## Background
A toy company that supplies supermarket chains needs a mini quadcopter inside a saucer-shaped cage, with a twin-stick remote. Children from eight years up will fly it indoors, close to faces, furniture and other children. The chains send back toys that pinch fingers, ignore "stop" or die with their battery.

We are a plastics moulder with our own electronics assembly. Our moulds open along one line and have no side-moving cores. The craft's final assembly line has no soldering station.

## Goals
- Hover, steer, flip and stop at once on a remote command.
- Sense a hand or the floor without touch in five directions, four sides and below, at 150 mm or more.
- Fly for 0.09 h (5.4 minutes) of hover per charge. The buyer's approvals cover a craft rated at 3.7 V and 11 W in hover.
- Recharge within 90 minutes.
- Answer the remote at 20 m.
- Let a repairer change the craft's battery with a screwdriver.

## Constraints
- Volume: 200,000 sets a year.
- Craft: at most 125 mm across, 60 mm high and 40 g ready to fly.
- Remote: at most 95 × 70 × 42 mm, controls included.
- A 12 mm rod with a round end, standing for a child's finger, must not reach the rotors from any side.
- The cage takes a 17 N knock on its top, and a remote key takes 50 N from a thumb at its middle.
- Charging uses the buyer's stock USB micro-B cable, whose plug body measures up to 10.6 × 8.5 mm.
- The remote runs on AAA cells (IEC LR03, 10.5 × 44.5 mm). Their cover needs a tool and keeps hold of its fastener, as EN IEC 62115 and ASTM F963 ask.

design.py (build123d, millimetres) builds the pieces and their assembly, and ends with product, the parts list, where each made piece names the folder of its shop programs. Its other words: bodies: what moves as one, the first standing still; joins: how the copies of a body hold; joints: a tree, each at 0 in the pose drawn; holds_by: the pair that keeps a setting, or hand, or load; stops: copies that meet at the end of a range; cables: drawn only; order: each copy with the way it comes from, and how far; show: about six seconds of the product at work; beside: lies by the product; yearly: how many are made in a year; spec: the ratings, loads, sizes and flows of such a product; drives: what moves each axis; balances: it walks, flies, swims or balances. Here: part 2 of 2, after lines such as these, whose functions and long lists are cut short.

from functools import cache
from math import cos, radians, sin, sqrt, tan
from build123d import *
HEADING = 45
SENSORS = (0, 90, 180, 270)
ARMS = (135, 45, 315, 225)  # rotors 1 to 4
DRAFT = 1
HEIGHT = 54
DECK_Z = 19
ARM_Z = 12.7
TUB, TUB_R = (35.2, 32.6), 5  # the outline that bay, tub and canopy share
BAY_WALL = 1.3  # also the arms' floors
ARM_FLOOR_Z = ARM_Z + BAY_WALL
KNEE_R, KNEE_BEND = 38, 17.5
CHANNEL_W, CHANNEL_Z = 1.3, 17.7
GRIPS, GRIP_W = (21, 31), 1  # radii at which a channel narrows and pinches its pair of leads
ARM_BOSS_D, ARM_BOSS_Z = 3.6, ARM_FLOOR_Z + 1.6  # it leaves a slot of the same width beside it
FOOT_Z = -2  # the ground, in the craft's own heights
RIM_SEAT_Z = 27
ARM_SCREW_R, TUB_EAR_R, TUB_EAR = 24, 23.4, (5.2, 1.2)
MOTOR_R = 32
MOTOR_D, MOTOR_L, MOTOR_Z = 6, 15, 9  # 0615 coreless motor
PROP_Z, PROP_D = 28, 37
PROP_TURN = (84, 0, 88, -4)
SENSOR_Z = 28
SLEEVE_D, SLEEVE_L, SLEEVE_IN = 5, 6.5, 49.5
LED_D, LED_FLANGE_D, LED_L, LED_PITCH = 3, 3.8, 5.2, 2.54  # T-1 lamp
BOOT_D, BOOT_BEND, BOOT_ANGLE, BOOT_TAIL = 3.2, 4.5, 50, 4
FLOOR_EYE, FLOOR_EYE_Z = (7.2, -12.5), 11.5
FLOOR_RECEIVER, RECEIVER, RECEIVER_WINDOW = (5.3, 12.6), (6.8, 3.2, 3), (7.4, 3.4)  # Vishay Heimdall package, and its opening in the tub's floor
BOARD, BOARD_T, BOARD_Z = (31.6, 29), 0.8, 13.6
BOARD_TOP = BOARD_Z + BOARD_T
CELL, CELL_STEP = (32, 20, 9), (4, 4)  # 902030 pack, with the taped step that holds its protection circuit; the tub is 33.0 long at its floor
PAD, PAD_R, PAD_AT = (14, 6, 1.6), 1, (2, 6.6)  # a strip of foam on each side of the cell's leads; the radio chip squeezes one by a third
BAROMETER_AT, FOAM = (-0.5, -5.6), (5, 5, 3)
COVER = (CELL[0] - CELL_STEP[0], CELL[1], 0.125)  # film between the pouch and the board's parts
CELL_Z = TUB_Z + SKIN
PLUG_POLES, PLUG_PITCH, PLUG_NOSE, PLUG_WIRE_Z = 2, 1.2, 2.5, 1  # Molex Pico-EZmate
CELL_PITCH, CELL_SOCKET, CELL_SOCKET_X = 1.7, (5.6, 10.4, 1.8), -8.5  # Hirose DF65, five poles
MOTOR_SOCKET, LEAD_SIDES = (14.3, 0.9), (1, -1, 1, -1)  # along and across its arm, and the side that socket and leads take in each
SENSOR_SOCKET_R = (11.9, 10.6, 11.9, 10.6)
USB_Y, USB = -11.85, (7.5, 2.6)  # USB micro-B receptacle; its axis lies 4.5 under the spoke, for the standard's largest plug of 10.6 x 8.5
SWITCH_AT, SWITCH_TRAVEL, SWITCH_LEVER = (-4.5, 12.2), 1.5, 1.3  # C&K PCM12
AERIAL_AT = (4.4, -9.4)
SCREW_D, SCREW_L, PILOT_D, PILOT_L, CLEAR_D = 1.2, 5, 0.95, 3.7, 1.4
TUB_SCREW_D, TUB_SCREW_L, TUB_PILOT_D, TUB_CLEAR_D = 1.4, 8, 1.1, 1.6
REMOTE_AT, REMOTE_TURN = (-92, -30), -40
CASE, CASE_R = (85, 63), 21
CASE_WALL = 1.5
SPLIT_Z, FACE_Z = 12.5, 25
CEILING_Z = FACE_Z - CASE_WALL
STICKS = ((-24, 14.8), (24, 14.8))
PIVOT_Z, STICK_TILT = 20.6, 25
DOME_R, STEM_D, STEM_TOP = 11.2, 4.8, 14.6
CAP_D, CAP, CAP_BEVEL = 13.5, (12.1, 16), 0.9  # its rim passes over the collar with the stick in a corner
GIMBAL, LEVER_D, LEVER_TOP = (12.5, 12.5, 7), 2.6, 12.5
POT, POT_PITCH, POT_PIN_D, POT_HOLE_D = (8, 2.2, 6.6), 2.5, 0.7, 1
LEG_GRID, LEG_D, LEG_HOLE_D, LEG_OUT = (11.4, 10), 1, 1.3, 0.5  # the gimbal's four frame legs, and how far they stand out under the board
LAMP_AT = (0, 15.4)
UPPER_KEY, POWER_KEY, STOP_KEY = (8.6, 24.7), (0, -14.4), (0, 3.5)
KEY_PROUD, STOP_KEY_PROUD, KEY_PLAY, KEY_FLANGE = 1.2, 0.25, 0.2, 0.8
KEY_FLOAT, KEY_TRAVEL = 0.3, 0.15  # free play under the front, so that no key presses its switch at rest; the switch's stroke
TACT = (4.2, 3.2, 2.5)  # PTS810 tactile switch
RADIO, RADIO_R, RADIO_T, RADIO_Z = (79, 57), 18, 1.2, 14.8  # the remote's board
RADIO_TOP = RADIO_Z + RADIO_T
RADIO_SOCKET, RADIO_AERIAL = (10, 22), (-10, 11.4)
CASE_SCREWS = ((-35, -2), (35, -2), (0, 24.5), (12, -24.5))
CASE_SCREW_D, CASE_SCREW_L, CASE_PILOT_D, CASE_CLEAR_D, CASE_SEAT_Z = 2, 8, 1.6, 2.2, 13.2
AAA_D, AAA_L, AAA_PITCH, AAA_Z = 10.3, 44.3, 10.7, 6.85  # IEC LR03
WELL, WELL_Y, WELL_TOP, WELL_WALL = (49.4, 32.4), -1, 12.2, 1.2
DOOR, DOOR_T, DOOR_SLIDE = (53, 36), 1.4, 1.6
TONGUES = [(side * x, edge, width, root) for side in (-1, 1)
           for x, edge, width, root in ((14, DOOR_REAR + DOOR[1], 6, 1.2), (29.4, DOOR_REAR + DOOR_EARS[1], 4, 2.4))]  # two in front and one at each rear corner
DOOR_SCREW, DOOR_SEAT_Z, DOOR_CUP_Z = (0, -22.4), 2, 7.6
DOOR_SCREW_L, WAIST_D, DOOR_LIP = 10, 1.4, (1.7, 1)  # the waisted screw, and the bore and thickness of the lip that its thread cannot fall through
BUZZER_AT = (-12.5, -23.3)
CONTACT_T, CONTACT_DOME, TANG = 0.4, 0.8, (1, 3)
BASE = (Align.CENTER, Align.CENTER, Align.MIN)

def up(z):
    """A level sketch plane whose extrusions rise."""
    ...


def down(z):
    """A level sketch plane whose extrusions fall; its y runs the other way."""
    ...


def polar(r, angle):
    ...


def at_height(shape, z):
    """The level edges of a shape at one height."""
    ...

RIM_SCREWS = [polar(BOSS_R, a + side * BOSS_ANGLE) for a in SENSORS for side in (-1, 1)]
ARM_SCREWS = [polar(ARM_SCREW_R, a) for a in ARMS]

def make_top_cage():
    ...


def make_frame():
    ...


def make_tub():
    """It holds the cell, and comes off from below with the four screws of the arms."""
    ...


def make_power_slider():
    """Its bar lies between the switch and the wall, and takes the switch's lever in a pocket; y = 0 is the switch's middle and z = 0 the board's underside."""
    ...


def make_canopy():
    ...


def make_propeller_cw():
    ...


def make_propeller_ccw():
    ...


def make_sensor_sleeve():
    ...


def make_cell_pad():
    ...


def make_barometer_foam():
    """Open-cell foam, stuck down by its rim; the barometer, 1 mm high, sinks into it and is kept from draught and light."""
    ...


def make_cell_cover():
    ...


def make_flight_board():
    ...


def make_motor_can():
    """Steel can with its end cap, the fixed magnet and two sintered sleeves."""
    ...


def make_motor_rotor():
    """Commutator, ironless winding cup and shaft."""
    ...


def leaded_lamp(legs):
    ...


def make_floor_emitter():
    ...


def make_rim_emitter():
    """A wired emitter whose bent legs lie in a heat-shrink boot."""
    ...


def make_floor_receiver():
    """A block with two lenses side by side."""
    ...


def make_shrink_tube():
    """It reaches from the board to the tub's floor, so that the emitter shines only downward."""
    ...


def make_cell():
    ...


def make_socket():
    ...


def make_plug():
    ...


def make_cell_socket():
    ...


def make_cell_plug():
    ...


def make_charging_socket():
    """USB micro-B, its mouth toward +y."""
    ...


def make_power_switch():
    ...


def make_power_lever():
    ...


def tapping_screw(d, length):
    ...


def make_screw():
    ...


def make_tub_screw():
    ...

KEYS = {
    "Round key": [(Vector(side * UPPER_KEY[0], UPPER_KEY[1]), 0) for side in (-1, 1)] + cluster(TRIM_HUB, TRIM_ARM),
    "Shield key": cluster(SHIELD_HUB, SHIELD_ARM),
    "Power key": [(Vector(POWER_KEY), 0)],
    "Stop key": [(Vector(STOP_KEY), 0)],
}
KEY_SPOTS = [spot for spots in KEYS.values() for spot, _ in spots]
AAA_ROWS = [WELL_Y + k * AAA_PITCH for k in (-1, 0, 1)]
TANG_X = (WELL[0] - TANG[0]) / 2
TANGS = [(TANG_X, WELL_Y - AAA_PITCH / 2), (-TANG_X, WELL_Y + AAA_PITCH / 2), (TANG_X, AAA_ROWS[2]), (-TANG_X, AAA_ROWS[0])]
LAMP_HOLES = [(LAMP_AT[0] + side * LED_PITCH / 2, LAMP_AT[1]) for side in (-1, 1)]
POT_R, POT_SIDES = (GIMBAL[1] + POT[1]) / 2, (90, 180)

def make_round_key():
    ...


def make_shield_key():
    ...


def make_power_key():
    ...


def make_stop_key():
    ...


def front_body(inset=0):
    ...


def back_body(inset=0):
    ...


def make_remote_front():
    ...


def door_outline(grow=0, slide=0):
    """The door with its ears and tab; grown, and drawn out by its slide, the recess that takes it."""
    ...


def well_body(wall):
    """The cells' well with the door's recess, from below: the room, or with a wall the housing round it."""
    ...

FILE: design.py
def tongue_slots():
    with BuildPart() as slots:
        for x, edge, width, root in TONGUES:
            with Locations((x, edge + 2.25, DOOR_T)):
                Box(width + 0.6, root + DOOR_SLIDE + 2.7, 1.6, align=(Align.CENTER, Align.MAX, Align.MIN))
    return slots.part


def screw_towers(wall):
    """The pockets of the case screws, or with a wall the towers round them."""
    with BuildPart() as towers:
        with Locations([(x, y, 0) for x, y in CASE_SCREWS]):
            Cone(2.15 + wall, 2.02 + wall, CASE_SEAT_Z + wall * (RADIO_Z - CASE_SEAT_Z) / WELL_WALL, align=BASE)
    return towers.part


@cache
def make_remote_back():
    with BuildPart() as back:
        add(back_body())
        add(back_body(CASE_WALL), mode=Mode.SUBTRACT)
        add([well_body(WELL_WALL), screw_towers(WELL_WALL)])
        with Locations((*DOOR_SCREW, DOOR_CUP_Z)):  # the boss of the door's screw also props the board
            Cone(2.1, 2, RADIO_Z - DOOR_CUP_Z, align=BASE)
        # Posts under the sticks and the keys, and ribs that locate the front
        with Locations([(x, y, WELL_TOP + WELL_WALL) for x, y in ((-20, -9), (20, -9), (0, -4), (-20, 13), (20, 13))]):
            Cylinder(1.1, RADIO_Z - WELL_TOP - WELL_WALL, align=BASE)
        with BuildPart(mode=Mode.PRIVATE) as ribs:
            with BuildSketch(up(CASE_WALL)):
                with GridLocations(36, CASE[1] - 5, 2, 2):
                    Rectangle(1.1, 4)
                with GridLocations(CASE[0] - 5, 17, 2, 2):
                    Rectangle(4, 1.1)
            extrude(amount=SPLIT_Z, taper=DRAFT / 2)
            add(back_body(CASE_WALL / 2) + front_body(CASE_WALL + 0.1), mode=Mode.INTERSECT)
        add(ribs.part)
        add([well_body(0), screw_towers(0), tongue_slots()], mode=Mode.SUBTRACT)
        with Locations([(0, WELL_Y + side * AAA_PITCH / 2, WELL_TOP - 2) for side in (-1, 1)]):  # dividers between the cells
            Box(30, 1, 2, align=BASE)
        with BuildSketch(up(AAA_Z)):
            with Locations(CASE_SCREWS):
                Circle(CASE_CLEAR_D / 2)
            with Locations(TANGS):
                Rectangle(*TANG)
        extrude(amount=RADIO_Z, mode=Mode.SUBTRACT)
        with BuildSketch():  # sound slots under the buzzer
            with Locations((BUZZER_AT[0], BUZZER_AT[1] - 1.4)):
                with GridLocations(3.5, 0, 3, 1):
                    SlotOverall(4.4, 2.2, rotation=90)
        extrude(amount=CASE_WALL, mode=Mode.SUBTRACT)
        with Locations((*DOOR_SCREW, DOOR_CUP_Z)):
            Cone(CASE_PILOT_D / 2, CASE_PILOT_D / 2 - 0.07, RADIO_Z - DOOR_CUP_Z - WELL_WALL, align=BASE, mode=Mode.SUBTRACT)
            Cone(CASE_PILOT_D / 2 + 0.3, CASE_PILOT_D / 2 - 0.01, 0.4, align=BASE, mode=Mode.SUBTRACT)
    return back.part


@cache
def make_battery_door():
    with BuildPart() as door:
        extrude(door_outline(), amount=DOOR_T)
        # The screw is driven through the lip once, at the works. Undone, its thread draws back into the sleeve and stays there
        lip_top = DOOR_SEAT_Z + DOOR_LIP[1]
        with Locations((*DOOR_SCREW, 0)):
            Cylinder(2.85, lip_top, align=BASE)
            Cone(2.25, 2.1, DOOR_CUP_Z, align=BASE)
            Cylinder(2, DOOR_SEAT_Z, align=BASE, mode=Mode.SUBTRACT)
            Cylinder(DOOR_LIP[0] / 2, lip_top, align=BASE, mode=Mode.SUBTRACT)
        with Locations((*DOOR_SCREW, lip_top)):
            Cone(CASE_CLEAR_D / 2, CASE_CLEAR_D / 2 + 0.08, DOOR_CUP_Z - lip_top, align=BASE, mode=Mode.SUBTRACT)
        for x, edge, width, root in TONGUES:  # they hook over the back's floor
            with BuildSketch(Plane.YZ.offset(x)):
                Polygon((edge - root, DOOR_T), (edge, DOOR_T), (edge, CASE_WALL + 0.15), (edge + 1.1, CASE_WALL + 0.15), (edge + DOOR_SLIDE - 0.1, CASE_WALL + 0.4),
                        (edge + DOOR_SLIDE - 0.1, CASE_WALL + 1.4), (edge - root, CASE_WALL + 1.4), align=None)
            extrude(amount=width / 2, both=True)
    return door.part


@cache
def make_stick_dome():
    """z = 0 is the stick's pivot."""
    skirt, inner = 11, DOME_R - 1.1  # degrees above the pivot
    with BuildPart() as dome:
        with BuildSketch(Plane.XZ):
            Circle(DOME_R)
            Circle(inner, mode=Mode.SUBTRACT)
            Polygon((0, 7), (STEM_D / 2 - 0.05, 7), (STEM_D / 2, inner), (STEM_D / 2, STEM_TOP - 0.3), (STEM_D / 2 - 0.3, STEM_TOP), (0, STEM_TOP), align=None)
            with Locations((0, DOME_R * sin(radians(skirt)))):
                Rectangle(DOME_R, STEM_TOP, align=Align.MIN, mode=Mode.INTERSECT)
        revolve(axis=Axis.Z)
        with Locations((0, 0, 7)):  # 0.04 tight on the lever; the front's collar keeps the dome on it
            Cylinder(LEVER_D / 2 - 0.02, LEVER_TOP - 7, align=BASE, mode=Mode.SUBTRACT)
            Cone(LEVER_D / 2 + 0.3, LEVER_D / 2 - 0.02, 0.4, align=BASE, mode=Mode.SUBTRACT)
    return dome.part


@cache
def make_stick_cap():
    r, bore = CAP_D / 2, STEM_D / 2 + 0.05  # 0.1 of play on the dome's stem for the cement, and a recess for the stem's gate scar
    with BuildPart() as cap:
        with BuildSketch(Plane.XZ) as section:
            Polygon((0, STEM_TOP + 0.15), (1.4, STEM_TOP + 0.15), (1.5, STEM_TOP), (bore, STEM_TOP), (bore, CAP[0] + 0.3), (bore + 0.3, CAP[0]), (bore + 1.1, CAP[0]), (bore + 1.15, STEM_TOP), (r - 1.3, STEM_TOP),
                    (r - 1.2, CAP[0]), (r, CAP[0]), (r - 0.1, CAP[1]), (0, CAP[1] - 0.3), align=None)
            chamfer(section.vertices().sort_by(Axis.Y)[-1], CAP_BEVEL)
        revolve(axis=Axis.Z)
    return cap.part


@cache
def make_remote_board():
    with BuildPart() as board:
        with BuildSketch():
            RectangleRounded(*RADIO, RADIO_R)
            with Locations(CASE_SCREWS):
                Circle(CASE_CLEAR_D / 2, mode=Mode.SUBTRACT)
            with Locations(LAMP_HOLES):
                Circle(0.45, mode=Mode.SUBTRACT)
            with Locations(STICKS):
                with GridLocations(*LEG_GRID, 2, 2):
                    Circle(LEG_HOLE_D / 2, mode=Mode.SUBTRACT)
                with Locations([Location(polar(POT_R, a), a) for a in POT_SIDES]):
                    with GridLocations(0, POT_PITCH, 1, 3):
                        Circle(POT_HOLE_D / 2, mode=Mode.SUBTRACT)
        extrude(amount=RADIO_T)
    return board.part


# ---------------------------------------------------------------- Bought parts of the remote
@cache
def make_joystick():
    """The steel frame of a gimbal, on four legs that are soldered through the board, with a potentiometer on each of two sides; z = 0 is the pivot."""
    hanging, pin = (Align.CENTER, Align.CENTER, Align.MAX), RADIO_T + LEG_OUT
    with BuildPart() as case:
        with Locations((0, 0, RADIO_TOP - PIVOT_Z)):
            Box(*GIMBAL, align=BASE)
            with GridLocations(*LEG_GRID, 2, 2):
                Cylinder(LEG_D / 2, pin, align=hanging)
            with Locations([Location(polar(POT_R, a), a) for a in POT_SIDES]):
                Box(POT[1], POT[0], POT[2], align=BASE)
                with GridLocations(0, POT_PITCH, 1, 3):
                    Cylinder(POT_PIN_D / 2, pin, align=hanging)
        with Locations((0, 0, RADIO_TOP - PIVOT_Z + 0.8)):
            Box(GIMBAL[0] - 3, GIMBAL[1] - 3, GIMBAL[2], align=BASE, mode=Mode.SUBTRACT)
        Cylinder(0.83, GIMBAL[0], rotation=(0, 90, 0), mode=Mode.SUBTRACT)
    return case.part


@cache
def make_joystick_yoke():
    with BuildPart() as yoke:
        Cylinder(4.3, 2.4)
        Cylinder(0.8, GIMBAL[0] - 0.4, rotation=(0, 90, 0))
        Cylinder(2.9, 2.4, mode=Mode.SUBTRACT)
        Cylinder(0.63, GIMBAL[1], rotation=(90, 0, 0), mode=Mode.SUBTRACT)
    return yoke.part


@cache
def make_joystick_lever():
    with BuildPart() as lever:
        Cylinder(LEVER_D / 2, LEVER_TOP, align=BASE)
        chamfer(at_height(lever, LEVER_TOP), 0.2)
        Box(3.2, 4.4, 2.4)
        Cylinder(0.6, 8.2, rotation=(90, 0, 0))
    return lever.part


@cache
def make_tactile_switch():
    with BuildPart() as case:
        Box(TACT[0], TACT[1], 1.8, align=BASE)
        with Locations((0, 0, 1 - KEY_TRAVEL)):
            Cylinder(1.15, 2, align=BASE, mode=Mode.SUBTRACT)
    return case.part


@cache
def make_tactile_plunger():
    with BuildPart() as plunger:
        with Locations((0, 0, 1)):
            Cylinder(1.1, TACT[2] - 1, align=BASE)
    return plunger.part


@cache
def make_pilot_lamp():
    return leaded_lamp(FACE_Z + 0.3 - LED_L - RADIO_Z + 0.8)


def contact(domes, springs):
    """A battery contact on its tang; its back is x = 0, and it faces -x."""
    ys = domes + springs
    reach = WELL[0] - AAA_L - 2 * CONTACT_T - CONTACT_DOME
    with BuildPart() as plate:
        with Locations((0, 0, AAA_Z - 4)):
            Box(CONTACT_T, max(ys) - min(ys) + 8, WELL_TOP - AAA_Z + 4, align=(Align.MAX, Align.CENTER, Align.MIN))
        with Locations((0, 0, WELL_TOP)):
            Box(*TANG, WELL_WALL + 0.9, align=(Align.MAX, Align.CENTER, Align.MIN))
        with BuildSketch(Plane.YZ):
            with Locations((0, WELL_TOP + 0.3)):
                Trapezoid(TANG[1] + 0.1, 0.6, 80, align=(Align.CENTER, Align.MIN))
        extrude(amount=-TANG[0])
        for y in domes:
            with Locations(Location((-CONTACT_T, y, AAA_Z), (0, -90, 0))):
                Cone(2.6, 1.6, CONTACT_DOME, align=BASE)
        for y in springs:
            with Locations(Location((-CONTACT_T, y, AAA_Z), (0, -90, 0))):
                Cone(3.5, 2, reach, align=BASE)
                Cone(3, 1.5, reach, align=BASE, mode=Mode.SUBTRACT)
    return plate.part


@cache
def make_right_bridge():
    return contact([-AAA_PITCH / 2], [AAA_PITCH / 2])


@cache
def make_left_bridge():
    return contact([AAA_PITCH / 2], [-AAA_PITCH / 2])


@cache
def make_plus_contact():
    return contact([0], [])


@cache
def make_minus_contact():
    return contact([], [0])


@cache
def make_aaa_cell():
    with BuildPart() as cell:
        Cylinder(AAA_D / 2, AAA_L - 1.2, align=BASE)
        chamfer(cell.edges().filter_by(GeomType.CIRCLE), 0.4)
        Cylinder(1.85, AAA_L, align=BASE)
    return cell.part


@cache
def make_case_screw():
    return tapping_screw(CASE_SCREW_D, CASE_SCREW_L)


@cache
def make_door_screw():
    """A captive screw, as EN IEC 62115 and ASTM F963 ask of a battery cover: thread only on its last 4.4 mm."""
    with BuildPart() as screw:
        add(tapping_screw(CASE_SCREW_D, DOOR_SCREW_L))
        with BuildSketch(down(0)):
            Circle(CASE_SCREW_D)
            Circle(WAIST_D / 2, mode=Mode.SUBTRACT)
        extrude(amount=DOOR_CUP_Z - DOOR_SEAT_Z, mode=Mode.SUBTRACT)
    return screw.part


# ---------------------------------------------------------------- Places
CRAFT = Pos(0, 0, -FOOT_Z) * Rot(0, 0, HEADING)
REMOTE = Pos(*REMOTE_AT) * Rot(0, 0, REMOTE_TURN)
OVER = Rot(180, 0, 0)
ARM_AT = [CRAFT * Rot(0, 0, a) for a in ARMS]
RIM_AT = [CRAFT * Rot(0, 0, a) for a in SENSORS]
MOTOR_AT = [arm * Pos(MOTOR_R, 0, MOTOR_Z) for arm in ARM_AT]
PROP_AT = [Pos(*polar(MOTOR_R, HEADING + a), PROP_Z - FOOT_Z) * Rot(0, 0, turn) for a, turn in zip(ARMS, PROP_TURN)]
SENSOR_AT = [rim * Pos(SLEEVE_IN, 0, SENSOR_Z) * Rot(0, 90, 0) for rim in RIM_AT]
SOCKET_AT = [*(arm * Pos(MOTOR_SOCKET[0], side * MOTOR_SOCKET[1], BOARD_TOP) for arm, side in zip(ARM_AT, LEAD_SIDES)),
             *(rim * Pos(r, 0, BOARD_TOP) for rim, r in zip(RIM_AT, SENSOR_SOCKET_R))]
CELL_SOCKET_AT = CRAFT * Pos(CELL_SOCKET_X, 0, BOARD_Z) * OVER
SWITCH_PLACE = CRAFT * Pos(*SWITCH_AT, BOARD_Z) * OVER
FLOOR_EYE_AT = CRAFT * Pos(*FLOOR_EYE, FLOOR_EYE_Z) * OVER
STICK_AT = [REMOTE * Pos(x, y, PIVOT_Z) for x, y in STICKS]
KEY_AT = {kind: [REMOTE * Pos(spot.X, spot.Y, CEILING_Z - KEY_FLOAT) * Rot(0, 0, turn) for spot, turn in spots] for kind, spots in KEYS.items()}
TACT_AT = [REMOTE * Pos(spot.X, spot.Y, RADIO_TOP) for spot in KEY_SPOTS]
RADIO_SOCKET_AT = REMOTE * Pos(*RADIO_SOCKET, RADIO_Z) * Rot(0, 0, -90) * OVER
CONTACT_AT = [REMOTE * Pos(WELL[0] / 2 * x / TANG_X, y) * Rot(0, 0, 0 if x > 0 else 180) for x, y in TANGS]
AAA_AT = [REMOTE * Pos(way * (WELL[0] / 2 - CONTACT_T - CONTACT_DOME - AAA_L), y, AAA_Z) * Rot(0, way * 90, 0) for y, way in zip(AAA_ROWS, (1, -1, 1))]

if __name__ == "__main__":
    assembly = Compound(children=[
        CRAFT * make_frame(),  # Frame-1
        CRAFT * make_top_cage(),  # Top cage-1
        CRAFT * make_canopy(),  # Canopy-1
        CRAFT * make_tub(),  # Tub-1
        *[at * make_motor_can() for at in MOTOR_AT],  # Motor can
        *[at * make_motor_rotor() for at in MOTOR_AT],  # Motor rotor
        *[at * make_propeller_cw() for at in PROP_AT[0::2]],  # Propeller CW
        *[at * make_propeller_ccw() for at in PROP_AT[1::2]],  # Propeller CCW
        *[at * make_sensor_sleeve() for at in SENSOR_AT],  # Sensor sleeve
        *[at * make_rim_emitter() for at in SENSOR_AT],  # Rim emitter
        FLOOR_EYE_AT * make_floor_emitter(),  # Floor emitter-1
        FLOOR_EYE_AT * make_shrink_tube(),  # Shrink tube-1
        CRAFT * Pos(*FLOOR_RECEIVER, BOARD_Z) * OVER * make_floor_receiver(),  # Floor receiver-1
        CRAFT * Pos(*BAROMETER_AT, BOARD_TOP) * make_barometer_foam(),  # Barometer foam-1
        *[CRAFT * Pos(PAD_AT[0], side * PAD_AT[1], CELL_Z + CELL[2] + COVER[2]) * make_cell_pad() for side in (-1, 1)],  # Cell pad
        CRAFT * Pos(0, 0, CELL_Z) * make_cell(),  # Cell-1
        CRAFT * Pos(0, 0, CELL_Z + CELL[2]) * make_cell_cover(),  # Cell cover-1
        CRAFT * Pos(0, 0, BOARD_Z) * make_flight_board(),  # Flight board-1
        *[at * make_socket() for at in SOCKET_AT + [RADIO_SOCKET_AT]],  # Socket
        *[at * make_plug() for at in SOCKET_AT + [RADIO_SOCKET_AT]],  # Plug
        CELL_SOCKET_AT * make_cell_socket(),  # Cell socket-1
        CELL_SOCKET_AT * make_cell_plug(),  # Cell plug-1
        CRAFT * Pos(0, USB_Y, BOARD_Z) * OVER * make_charging_socket(),  # Charging socket-1
        SWITCH_PLACE * make_power_switch(),  # Power switch-1
        SWITCH_PLACE * Pos(SWITCH_TRAVEL / 2, 0) * make_power_lever(),  # Power lever-1
        CRAFT * Pos(SWITCH_AT[0] + SWITCH_TRAVEL / 2, SWITCH_AT[1], BOARD_Z) * make_power_slider(),  # Power slider-1
        *[CRAFT * Pos(x, y, ARM_Z - TUB_EAR[1]) * OVER * make_tub_screw() for x, y in ARM_SCREWS],  # Tub screw
        *[CRAFT * Pos(x, y, RIM_SEAT_Z) * OVER * make_screw() for x, y in RIM_SCREWS],  # Screw
        REMOTE * make_remote_front(),  # Remote front-1
        REMOTE * make_remote_back(),  # Remote back-1
        REMOTE * make_battery_door(),  # Battery door-1
        REMOTE * Pos(0, 0, RADIO_Z) * make_remote_board(),  # Remote board-1
        *[at * make_joystick() for at in STICK_AT],  # Joystick
        *[at * make_joystick_yoke() for at in STICK_AT],  # Joystick yoke
        *[at * make_joystick_lever() for at in STICK_AT],  # Joystick lever
        *[at * make_stick_dome() for at in STICK_AT],  # Stick dome
        *[at * make_stick_cap() for at in STICK_AT],  # Stick cap
        *[at * make_round_key() for at in KEY_AT["Round key"]],  # Round key
        *[at * make_shield_key() for at in KEY_AT["Shield key"]],  # Shield key
        KEY_AT["Power key"][0] * make_power_key(),  # Power key-1
        KEY_AT["Stop key"][0] * make_stop_key(),  # Stop key-1
        *[at * make_tactile_switch() for at in TACT_AT],  # Tactile switch
        *[at * make_tactile_plunger() for at in TACT_AT],  # Tactile plunger
        REMOTE * Pos(*LAMP_AT, FACE_Z + 0.3 - LED_L) * make_pilot_lamp(),  # Pilot lamp-1
        CONTACT_AT[0] * make_right_bridge(),  # Right bridge contact-1
        CONTACT_AT[1] * make_left_bridge(),  # Left bridge contact-1
        CONTACT_AT[2] * make_plus_contact(),  # Plus contact-1
        CONTACT_AT[3] * make_minus_contact(),  # Minus contact-1
        *[at * make_aaa_cell() for at in AAA_AT],  # AAA cell
        *[REMOTE * Pos(x, y, CASE_SEAT_Z) * OVER * make_case_screw() for x, y in CASE_SCREWS],  # Case screw
        REMOTE * Pos(*DOOR_SCREW, DOOR_SEAT_Z) * OVER * make_door_screw(),  # Door screw-1
    ])


# ---------------------------------------------------------------- Product
def point(place, x=0, y=0, z=0):
    return [round(v, 3) for v in (place * Pos(x, y, z)).position]


def way(place, x, y, z):
    return [round(v, 4) for v in ((place * Pos(x, y, z)).position - place.position).normalized()]


def wire(d, colour, place, *stations):
    return {"d": d, "finish": colour + " plastic", "through": [["frame", point(place, *at), way(place, *heading)] for at, heading in stations]}


def copies(name, first, last):
    return [f"{name}-{k}" for k in range(first, last + 1)]


def put(names, side, travel):
    return {"put": names if isinstance(names, list) else [names], "from": [0, 0, side], "travel": travel}


UP, DOWN, IN, OUT = (0, 0, 1), (0, 0, -1), (-1, 0, 0), (1, 0, 0)
WIRE_D, CONTACT_WIRE_D, CELL_WIRE_D = 0.5, 0.7, 1.1  # the cell's leads are AWG 24
PLUG_Z = BOARD_TOP + PLUG_WIRE_Z


def motor_lead(k, side):
    """Down out of the end cap, up the pod's wire way, through the slot beside the arm's boss, and into its plug. Red or white is plus, on pin 1."""
    colour = (("red", "blue"), ("white", "black"))[k % 2][side > 0]
    s, z = LEAD_SIDES[k], ARM_FLOOR_Z + 0.9
    slot, pin = s * (ARM_BOSS_D + GRIP_W) / 2 + side * WIRE_D / 2, s * MOTOR_SOCKET[1] + side * PLUG_PITCH / 2
    return wire(WIRE_D, colour, ARM_AT[k], ((MOTOR_R - 0.5, 0.3 * side, MOTOR_Z), DOWN), ((MOTOR_R - 2.15, 0.3 * side, MOTOR_Z - 1.65), IN), ((MOTOR_R - 3.8, 0.3 * side, MOTOR_Z), UP),
                ((MOTOR_R - 3.8, 0.3 * side, ARM_FLOOR_Z - 0.4), UP), ((MOTOR_R - 5.3, slot - 0.9 * s, z), (-1, 0.65 * s, 0)), ((ARM_SCREW_R, slot, z), IN),
                ((MOTOR_SOCKET[0] + 4, pin, PLUG_Z), IN), ((MOTOR_SOCKET[0] + PLUG_NOSE, pin, PLUG_Z), IN))


def sensor_lead(k, side):
    """Out of the boot, down into the spoke's channel, between its pips, through the notch of the bay and into its plug."""
    c, s = cos(radians(BOOT_ANGLE)), sin(radians(BOOT_ANGLE))
    r, z = SLEEVE_IN - BOOT_BEND * s - BOOT_TAIL * c, SENSOR_Z - BOOT_BEND * (1 - c) - BOOT_TAIL * s
    y, bed, wall = side * WIRE_D / 2, CHANNEL_Z + WIRE_D / 2 + 0.05, TUB[k % 2] / 2
    return wire(WIRE_D, "red" if side > 0 else "black", RIM_AT[k], ((r, y, z), (-c, 0, -s)), ((KNEE_R - 4, y, bed), IN), ((wall + 3, y, bed), IN),
                ((wall - BAY_WALL + 0.2, y, bed + 0.15), (-1, 0, -0.5)), ((SENSOR_SOCKET_R[k] + PLUG_NOSE, y, PLUG_Z), (-1, 0, -0.5)))


def cell_lead(pole):
    """From the pack's step, over its top between the two pads, to the plug at the far end: 25 mm, so that the cell opens like a lid and bares its socket."""
    x, y, z, bend = CELL[0] / 2 - 0.8, (pole - 2) * (CELL_WIRE_D + 0.05), CELL_Z + CELL[2] + COVER[2] + CELL_WIRE_D / 2 + 0.05, 3 * CELL_WIRE_D
    return wire(CELL_WIRE_D, ("red", "red", "yellow", "black", "black")[pole], CRAFT, ((x, y, CELL_Z + CELL_STEP[1]), UP), ((x, y, z - bend), UP), ((x - bend, y, z), IN),
                ((0, y, z), IN), ((CELL_SOCKET_X + CELL_SOCKET[0] / 2, (pole - 2) * CELL_PITCH, BOARD_Z - PLUG_WIRE_Z), IN))


def contact_lead(tang, side):
    """From a contact's tang over the well's roof to the plug under the remote's board; both are long enough to plug in with the back swung open."""
    (x, y), z, end = tang, RADIO_Z - 0.8, RADIO_SOCKET[0] + side * PLUG_PITCH / 2
    loop = [((end + 9, y - 4, z), (0, -1, 0)), ((end + 9, -1, z), (0, -1, 0)), ((end + 4.5, -5.5, z), IN), ((end, -1, z), (0, 1, 0))]
    across = [((-17, y, z), OUT), ((-6, 1, z), (1, 0.8, 0))]
    return wire(CONTACT_WIRE_D, "red" if side > 0 else "black", REMOTE, ((x - side * TANG[0] / 2, y, z), (-side, 0, 0)), *(loop if side > 0 else across),
                ((end, RADIO_SOCKET[1] - 7, z), (0, 1, 0)), ((end, RADIO_SOCKET[1] - PLUG_NOSE, RADIO_Z - PLUG_WIRE_Z), (0, 1, 0)))


def aerials():
    """Quarter waves of 2.4 GHz, 30 mm each."""
    (x, y), z = AERIAL_AT, DECK_Z + 0.6
    (u, v), w = RADIO_AERIAL, RADIO_TOP + 3
    return [wire(WIRE_D, "white", CRAFT, ((x, y, BOARD_TOP), UP), ((x - 4, y - 2, z), IN), ((-6, y - 2, z), IN), ((-12.4, -5, z), (0, 1, 0)), ((-12.4, 0, z), (0, 1, 0))),
            wire(WIRE_D, "white", REMOTE, ((u, v, RADIO_TOP), UP), ((u + 3, v - 1, w), OUT), ((8, v - 1, w), OUT), ((11, v - 4, w), (0, -1, 0)), ((11, 2, w), (0, -1, 0)))]


BLUE, WHITE = "#12a4d9 paint", "#ececec plastic"
MOTOR = "coreless DC motor 0615, 3.7 V 4 W continuous, 17000 rpm/V, 0.8 ohm, 0.8 mm shaft, with leads"
SLIDE_SWITCH = "slide switch PCM12 6 V 0.3 A"
JOYSTICK = "thumb joystick unit, two 10k potentiometers, self-centring, round gate of 25 degrees, through-hole with four frame legs"
TACTILE = "tactile switch PTS810 16 V 50 mA, 4 N"
ROTORS = [f"rotor {k}" for k in (1, 2, 3, 4)]
PROPELLERS = ["Propeller CW-1", "Propeller CCW-1", "Propeller CW-2", "Propeller CCW-2"]
STICK_AXES = [("throttle stick", "yaw stick"), ("pitch stick", "roll stick")]
KEY_COPIES = [copy for kind, spots in KEYS.items() for copy in copies(kind, 1, len(spots))]
KEY_NAMES = [copy.lower().replace("-", " ") for copy in KEY_COPIES]
CONTACTS = ["Right bridge contact-1", "Left bridge contact-1", "Plus contact-1", "Minus contact-1"]


def moulded(folder, material, finish):
    return {"folder": folder, "material": material, "finish": finish}


def bought(name, material, finish, grams, **more):
    return {"bought": name, "material": material, "finish": finish, "grams": grams, **more}


def turning(turns):
    return {name: 360 * turns for name in ROTORS}


product = {
    "name": "Caged saucer quadcopter with remote",
    "yearly": 200000,
    "balances": True,
    "pieces": {
        "Frame": moulded("frame", "ABS", BLUE),
        "Top cage": moulded("top_cage", "ABS", BLUE),
        "Canopy": moulded("canopy", "PP", "#eef6fa plastic"),
        "Tub": moulded("tub", "PP", "#2cb4e4 plastic"),
        "Power slider": moulded("power_slider", "ABS", "black plastic"),
        "Propeller CW": moulded("propeller_cw", "PP", "#3a3d42 plastic"),
        "Propeller CCW": moulded("propeller_ccw", "PP", "#3a3d42 plastic"),
        "Sensor sleeve": moulded("sensor_sleeve", "silicone", "black rubber"),
        "Cell pad": {"folder": "cell_pad", "material": "foam", "finish": "dark grey plastic"},
        "Barometer foam": {"folder": "barometer_foam", "material": "foam", "finish": "dark grey plastic"},
        "Cell cover": {"folder": "cell_cover", "material": "PET", "finish": "white plastic"},
        "Flight board": {"folder": "flight_board", "material": "FR4", "finish": "green plastic"},
        "Motor can": bought(MOTOR, "steel", "nickel", 1.45),
        "Motor rotor": bought(MOTOR, "copper", "copper", 0.25),
        "Rim emitter": bought("infrared LED 3 mm 940 nm 100 mA (TSAL4400 type), wired, in a heat-shrink boot", "epoxy", "#1c1a22 plastic", 0.1),
        "Floor emitter": bought("infrared LED 3 mm 940 nm 20 mA", "epoxy", "#1c1a22 plastic", 0.08),
        "Floor receiver": bought("infrared receiver TSOP75338TT, 38 kHz, 2.5 to 5.5 V", "epoxy", "#1c1a22 plastic", 0.08),
        "Shrink tube": bought("heat-shrink tube 4.8 mm", "polyolefin", "black plastic", 0.03),
        "Cell": bought("lithium polymer cell 902030, 3.7 V 380 mAh 25C, with protection circuit and thermistor", "aluminium laminate", "aluminium", 8.9),
        "Socket": bought("socket Molex Pico-EZmate 78171-0002, 3 A", "LCP", "black plastic", 0.025),
        "Plug": bought("plug Molex Pico-EZmate 78172-0002, 3 A", "PA6", "white plastic", 0.02),
        "Cell socket": bought("socket Hirose DF65-5P-1.7V, 4 A a pole", "LCP", "black plastic", 0.08),
        "Cell plug": bought("plug Hirose DF65-5S-1.7C, 4 A a pole", "PA6", "white plastic", 0.08),
        "Charging socket": bought("USB micro-B socket Molex 47346-0001, 5 V 1.8 A", "stainless steel", "nickel", 0.2),
        "Power switch": bought(SLIDE_SWITCH, "steel", "nickel", 0.06),
        "Power lever": bought(SLIDE_SWITCH, "PA6", "black plastic", 0.01),
        "Screw": {"bought": f"TAPPING {SCREW_D}x{SCREW_L}"},
        "Tub screw": {"bought": f"TAPPING {TUB_SCREW_D}x{TUB_SCREW_L}"},
        "Remote front": moulded("remote_front", "ABS", WHITE),
        "Remote back": moulded("remote_back", "ABS", WHITE),
        "Battery door": moulded("battery_door", "ABS", WHITE),
        "Stick dome": moulded("stick_dome", "ABS", WHITE),
        "Stick cap": moulded("stick_cap", "ABS", WHITE),
        "Round key": moulded("round_key", "ABS", WHITE),
        "Shield key": moulded("shield_key", "ABS", WHITE),
        "Power key": moulded("power_key", "ABS", WHITE),
        "Stop key": moulded("stop_key", "ABS", "#d8d8d8 plastic"),
        "Remote board": {"folder": "remote_board", "material": "FR4", "finish": "green plastic"},
        "Joystick": bought(JOYSTICK, "steel", "zinc steel", 2),
        "Joystick yoke": bought(JOYSTICK, "acetal (POM)", "black plastic", 0.15),
        "Joystick lever": bought(JOYSTICK, "acetal (POM)", "black plastic", 0.15),
        "Tactile switch": bought(TACTILE, "steel", "nickel", 0.05),
        "Tactile plunger": bought(TACTILE, "PA6", "black plastic", 0.01),
        "Pilot lamp": bought("red LED 3 mm 5 mA", "epoxy", "#e0303c plastic", 0.1),
        "Right bridge contact": bought("AAA double battery contact with spring, right", "spring steel", "nickel", 0.6, flexible=True),
        "Left bridge contact": bought("AAA double battery contact with spring, left", "spring steel", "nickel", 0.6, flexible=True),
        "Plus contact": bought("AAA battery contact, plus, with solder tag", "steel", "nickel", 0.3),
        "Minus contact": bought("AAA battery contact with spring, minus, with solder tag", "spring steel", "nickel", 0.4, flexible=True),
        "AAA cell": {"bought": "CELL AAA", "grams": 11},
        "Case screw": {"bought": f"TAPPING {CASE_SCREW_D}x{CASE_SCREW_L}"},
        "Door screw": bought(f"captive thread-forming screw {CASE_SCREW_D} x {DOOR_SCREW_L}, waisted shank", "steel", "zinc steel", 0.25,
                             threads=[{"male": True, "d": CASE_SCREW_D, "pitch": -0.6, "from": [0, 0, DOOR_SEAT_Z - DOOR_CUP_Z], "to": [0, 0, -DOOR_SCREW_L]}]),
    },
    "bodies": {
        "frame": ["Frame-1"],  # with all that is fixed in the craft, and also in the remote
        **{name: [f"Motor rotor-{k}", prop] for k, (name, prop) in enumerate(zip(ROTORS, PROPELLERS), 1)},
        "power lever": ["Power lever-1", "Power slider-1"],  # the slider has 0.2 of play on the lever
        **{name: [f"Joystick yoke-{k}"] for k, (name, _) in enumerate(STICK_AXES, 1)},
        **{name: [f"Joystick lever-{k}", f"Stick dome-{k}", f"Stick cap-{k}"] for k, (_, name) in enumerate(STICK_AXES, 1)},
        **{name: [copy, f"Tactile plunger-{k}"] for k, (name, copy) in enumerate(zip(KEY_NAMES, KEY_COPIES), 1)},
    },
    "beside": ["Remote back-1"],
    "joins": [
        *[[pad, "Cell cover-1", "glue"] for pad in copies("Cell pad", 1, 2)], ["Cell cover-1", "Cell-1", "glue"], ["Barometer foam-1", "Flight board-1", "glue"],  # all self-adhesive
        *[[can, "Frame-1", "press"] for can in copies("Motor can", 1, 4)],
        *[[prop, f"Motor rotor-{k}", "press"] for k, prop in enumerate(PROPELLERS, 1)],
        *[[f"Rim emitter-{k}", f"Sensor sleeve-{k}", "press"] for k in (1, 2, 3, 4)],
        ["Shrink tube-1", "Floor emitter-1", "press"],  # shrunk on with hot air
        *[[part, "Flight board-1", "solder"] for part in copies("Socket", 1, 8) + ["Cell socket-1", "Charging socket-1", "Power switch-1", "Floor emitter-1", "Floor receiver-1"]],
        *[[f"Plug-{k}", f"Socket-{k}", "press"] for k in range(1, 10)],  # these plugs latch by small ribs and can be pulled
        ["Cell plug-1", "Cell socket-1", "press"],
        *[[part, "Remote board-1", "solder"] for part in copies("Joystick", 1, 2) + copies("Tactile switch", 1, 12) + ["Socket-9", "Pilot lamp-1"]],
        *[[f"Stick dome-{k}", f"Joystick lever-{k}", "press"] for k in (1, 2)],
        *[[f"Stick cap-{k}", f"Stick dome-{k}", "glue"] for k in (1, 2)],  # solvent cement, so that a child cannot pull a cap off
        *[[part, "Remote back-1", "press"] for part in CONTACTS],
    ],
    "joints": [
        # Rotors 1 and 3 turn clockwise, seen from above
        *[{"name": name, "type": "hinge", "on": "frame", "moves": name, "at": point(at), "axis": [0, 0, 1 if k % 2 else -1]} for k, (name, at) in enumerate(zip(ROTORS, PROP_AT))],
        {"name": "power", "type": "slide", "on": "frame", "moves": "power lever", "at": point(SWITCH_PLACE), "axis": way(CRAFT, *IN), "range": [0, SWITCH_TRAVEL],
         "holds_by": ["Power lever-1", "Power switch-1"]},
        # Sticks and keys are not held where they are put: springs inside the bought units return them.
        # The joysticks' round gates, not drawn either, hold both tilts together to STICK_TILT
        *[{"name": name, "type": "hinge", "on": "frame", "moves": name, "at": point(at), "axis": way(at, -1, 0, 0), "range": [-STICK_TILT, STICK_TILT],
           "holds_by": [f"Joystick yoke-{k}", f"Joystick-{k}"]} for k, ((name, _), at) in enumerate(zip(STICK_AXES, STICK_AT), 1)],
        *[{"name": name, "type": "hinge", "on": yoke, "moves": name, "at": point(at), "axis": way(at, 0, 1, 0), "range": [-STICK_TILT, STICK_TILT],
           "holds_by": [f"Joystick lever-{k}", f"Joystick yoke-{k}"]} for k, ((yoke, name), at) in enumerate(zip(STICK_AXES, STICK_AT), 1)],
        *[{"name": name, "type": "slide", "on": "frame", "moves": name, "at": point(at), "axis": [0, 0, -1], "range": [-KEY_FLOAT, KEY_TRAVEL],
           "holds_by": [f"Tactile plunger-{k}", f"Tactile switch-{k}"]} for k, (name, at) in enumerate(zip(KEY_NAMES, TACT_AT), 1)],
    ],

    "stops": [
        *[{"joint": "power", "at": end, "between": ["Power lever-1", "Power switch-1"]} for end in (0, SWITCH_TRAVEL)],
        *[{"joint": name, "at": -KEY_FLOAT, "between": [copy, "Remote front-1"]} for name, copy in zip(KEY_NAMES, KEY_COPIES)],
        *[{"joint": name, "at": KEY_TRAVEL, "between": [f"Tactile plunger-{k}", f"Tactile switch-{k}"]} for k, name in enumerate(KEY_NAMES, 1)],
    ],
    # Direct drive, with a quarter of the thrust lost in the cage and 0.13 ohm in cell, leads and plug.
    # Hover at 40 g: 30,600 rpm, 0.61 mN m, 1.1 A, 3.15 W in and 1.1 W of heat a motor, 4.05 A from the cell, 5.6 minutes.
    # Full thrust on a half-charged cell, which sags to 3.1 V: 33,300 rpm, 0.73 mN m and 1.35 A a motor, together 0.46 N or 1.17 times the craft's weight.
    # On a full cell: 35,700 rpm, 1.55 A and 1.35 times.
    "drives": [{"joint": name, "by": [f"Motor can-{k}", f"Motor rotor-{k}"], "rated": 0.00061, "peak": 0.00073, "speed": 33300 * 6, "brake": False} for k, name in enumerate(ROTORS, 1)],
    # Rails of the craft
    #   VBAT  3.7 V from the cell through Cell plug-1, two poles and 8 A each way, and back through a 5 milliohm shunt: the four lamps, the rim emitters, and the motors, 4.05 A in hover and 6.3 A for seconds
    #   VSW   3.7 V, 60 mA through the slide switch to the regulator. The motors' current does not pass the switch
    #   +3V0  3.0 V, 60 mA from the regulator: controller, gyroscope, barometer, radio, both infrared receivers
    #   The cell's thermistor reaches the charger on the yellow lead, and stops the charge outside 0 to 45 C, with the switch on or off.
    # Motors 1 to 4: transistors Q1 to Q4 (5 A) with freewheel diodes, Plug-1 to Plug-4 (3 A), a pair of leads in each arm. No brakes and no encoders.
    # Rim emitters 1 to 4: transistors Q5 to Q8, in turn, pulses of 0.1 A at 38 kHz from VBAT, Plug-5 to Plug-8, a pair in each spoke; their receiver stands on the board under the canopy's dish.
    # The floor emitter and the floor receiver hang under the board, and look down through the tub.
    # Stop: the remote's stop key, a lost link, the charging cable, the slide switch, or within 0.1 s a blocked rotor's current turns Q1 to Q4 off; resistors hold their gates low.
    # Rails of the remote: 4.5 V, 0.1 A from three AAA cells through Plug-9 and a diode; 3.3 V from its regulator for controller, radio and keys.
    # An output of its controller feeds the sticks' potentiometers, so that they draw nothing while it sleeps.
    "cables": [
        *[motor_lead(k, side) for k in range(4) for side in (1, -1)],
        *[sensor_lead(k, side) for k in range(4) for side in (1, -1)],
        *[cell_lead(pole) for pole in range(5)],
        contact_lead(TANGS[2], 1), contact_lead(TANGS[3], -1),
        *aerials(),
    ],
    "order": [
        {"put": ["Frame-1"]},
        {"group": "flight board", "steps": [
            {"put": ["Flight board-1"]},
            put(copies("Socket", 1, 8), 1, 5),
            put(["Cell socket-1", "Charging socket-1", "Floor receiver-1"], -1, 5),
            put(["Power switch-1", "Power lever-1"], -1, 5),
            put("Floor emitter-1", -1, 8),
            put("Shrink tube-1", -1, 14),
            put("Barometer foam-1", 1, 5),
        ]},
        put("@flight board", 1, 30),
        *[put([f"Motor can-{k}", f"Motor rotor-{k}"], 1, 25) for k in (1, 2, 3, 4)],
        *[step for k, rim in enumerate(RIM_AT, 1) for step in (
            {"group": f"sensor {k}", "steps": [{"put": [f"Sensor sleeve-{k}"]}, {"put": [f"Rim emitter-{k}"], "from": way(rim, *IN), "travel": 8}]},
            put(f"@sensor {k}", 1, 12))],
        put(copies("Plug", 1, 8), 1, 15),
        put("Canopy-1", 1, 20),
        put("Power slider-1", -1, 16),
        put("Cell plug-1", -1, 16),
        {"group": "cell", "steps": [{"put": ["Cell-1"]}, put("Cell cover-1", 1, 5), put(copies("Cell pad", 1, 2), 1, 5)]},
        put("@cell", -1, 16),
        put("Tub-1", -1, 16),
        put(copies("Tub screw", 1, 4), -1, 20),
        put(PROPELLERS, 1, 10),
        put("Top cage-1", 1, 15),
        put(copies("Screw", 1, 8), -1, 30),
        {"group": "transmitter", "steps": [
            {"put": ["Remote board-1"]},
            *[put([f"Tactile switch-{k}", f"Tactile plunger-{k}"], 1, 5) for k in range(1, 13)],
            *[put([f"Joystick-{k}", f"Joystick yoke-{k}", f"Joystick lever-{k}"], 1, 8) for k in (1, 2)],
            put("Pilot lamp-1", 1, 8),
            put(copies("Stick dome", 1, 2), 1, 15),
            put(copies("Stick cap", 1, 2), 1, 8),
            put("Socket-9", -1, 5),
        ]},
        {"group": "back", "steps": [{"put": ["Remote back-1"]}, put(CONTACTS, -1, 18)]},
        {"group": "remote", "steps": [
            {"put": ["Remote front-1"]},
            put(KEY_COPIES, -1, 18),
            put("@transmitter", -1, 28),
            put("Plug-9", -1, 5),
            put("@back", -1, 10),
            put(copies("Case screw", 1, 4), -1, 25),
            put(copies("AAA cell", 1, 3), -1, 15),
            {"put": ["Battery door-1"], "path": [[v * DOOR_SLIDE for v in way(REMOTE, 0, -1, 0)], [0, 0, -12]]},
            put("Door screw-1", -1, 14),
        ]},
        put("@remote", 1, 40),
    ],
    "show": [
        {"move": {"power": SWITCH_TRAVEL, "power key 1": KEY_TRAVEL}, "light": True, "seconds": 0.5},
        {"move": {**turning(1), "power key 1": 0, "throttle stick": 15}, "seconds": 1},
        {"move": {**turning(6), "pitch stick": 20}, "seconds": 1.5, "steady": True},
        {"move": {**turning(11), "pitch stick": 0, "roll stick": 20, "yaw stick": -15}, "seconds": 1.5, "steady": True},
        {"move": {**turning(13), "throttle stick": 0, "yaw stick": 0, "roll stick": 0, "stop key 1": KEY_TRAVEL}, "seconds": 1.5},
    ],
    "spec": {"grams": 33 + 80, "size": [None, None, HEIGHT - FOOT_Z], "volts": 3.7, "watts": 11, "run_hours": 0.09,
             # A knock of 43 times the craft's weight on the hub, and a thumb's full force on a key
             "loads": [{"on": "Top cage-1", "newtons": 17, "way": DOWN, "at": [0, 0, HEIGHT - FOOT_Z]}, {"on": "Power key-1", "newtons": 50, "way": DOWN, "at": point(REMOTE, *POWER_KEY, FACE_Z + KEY_PROUD)}]},
}
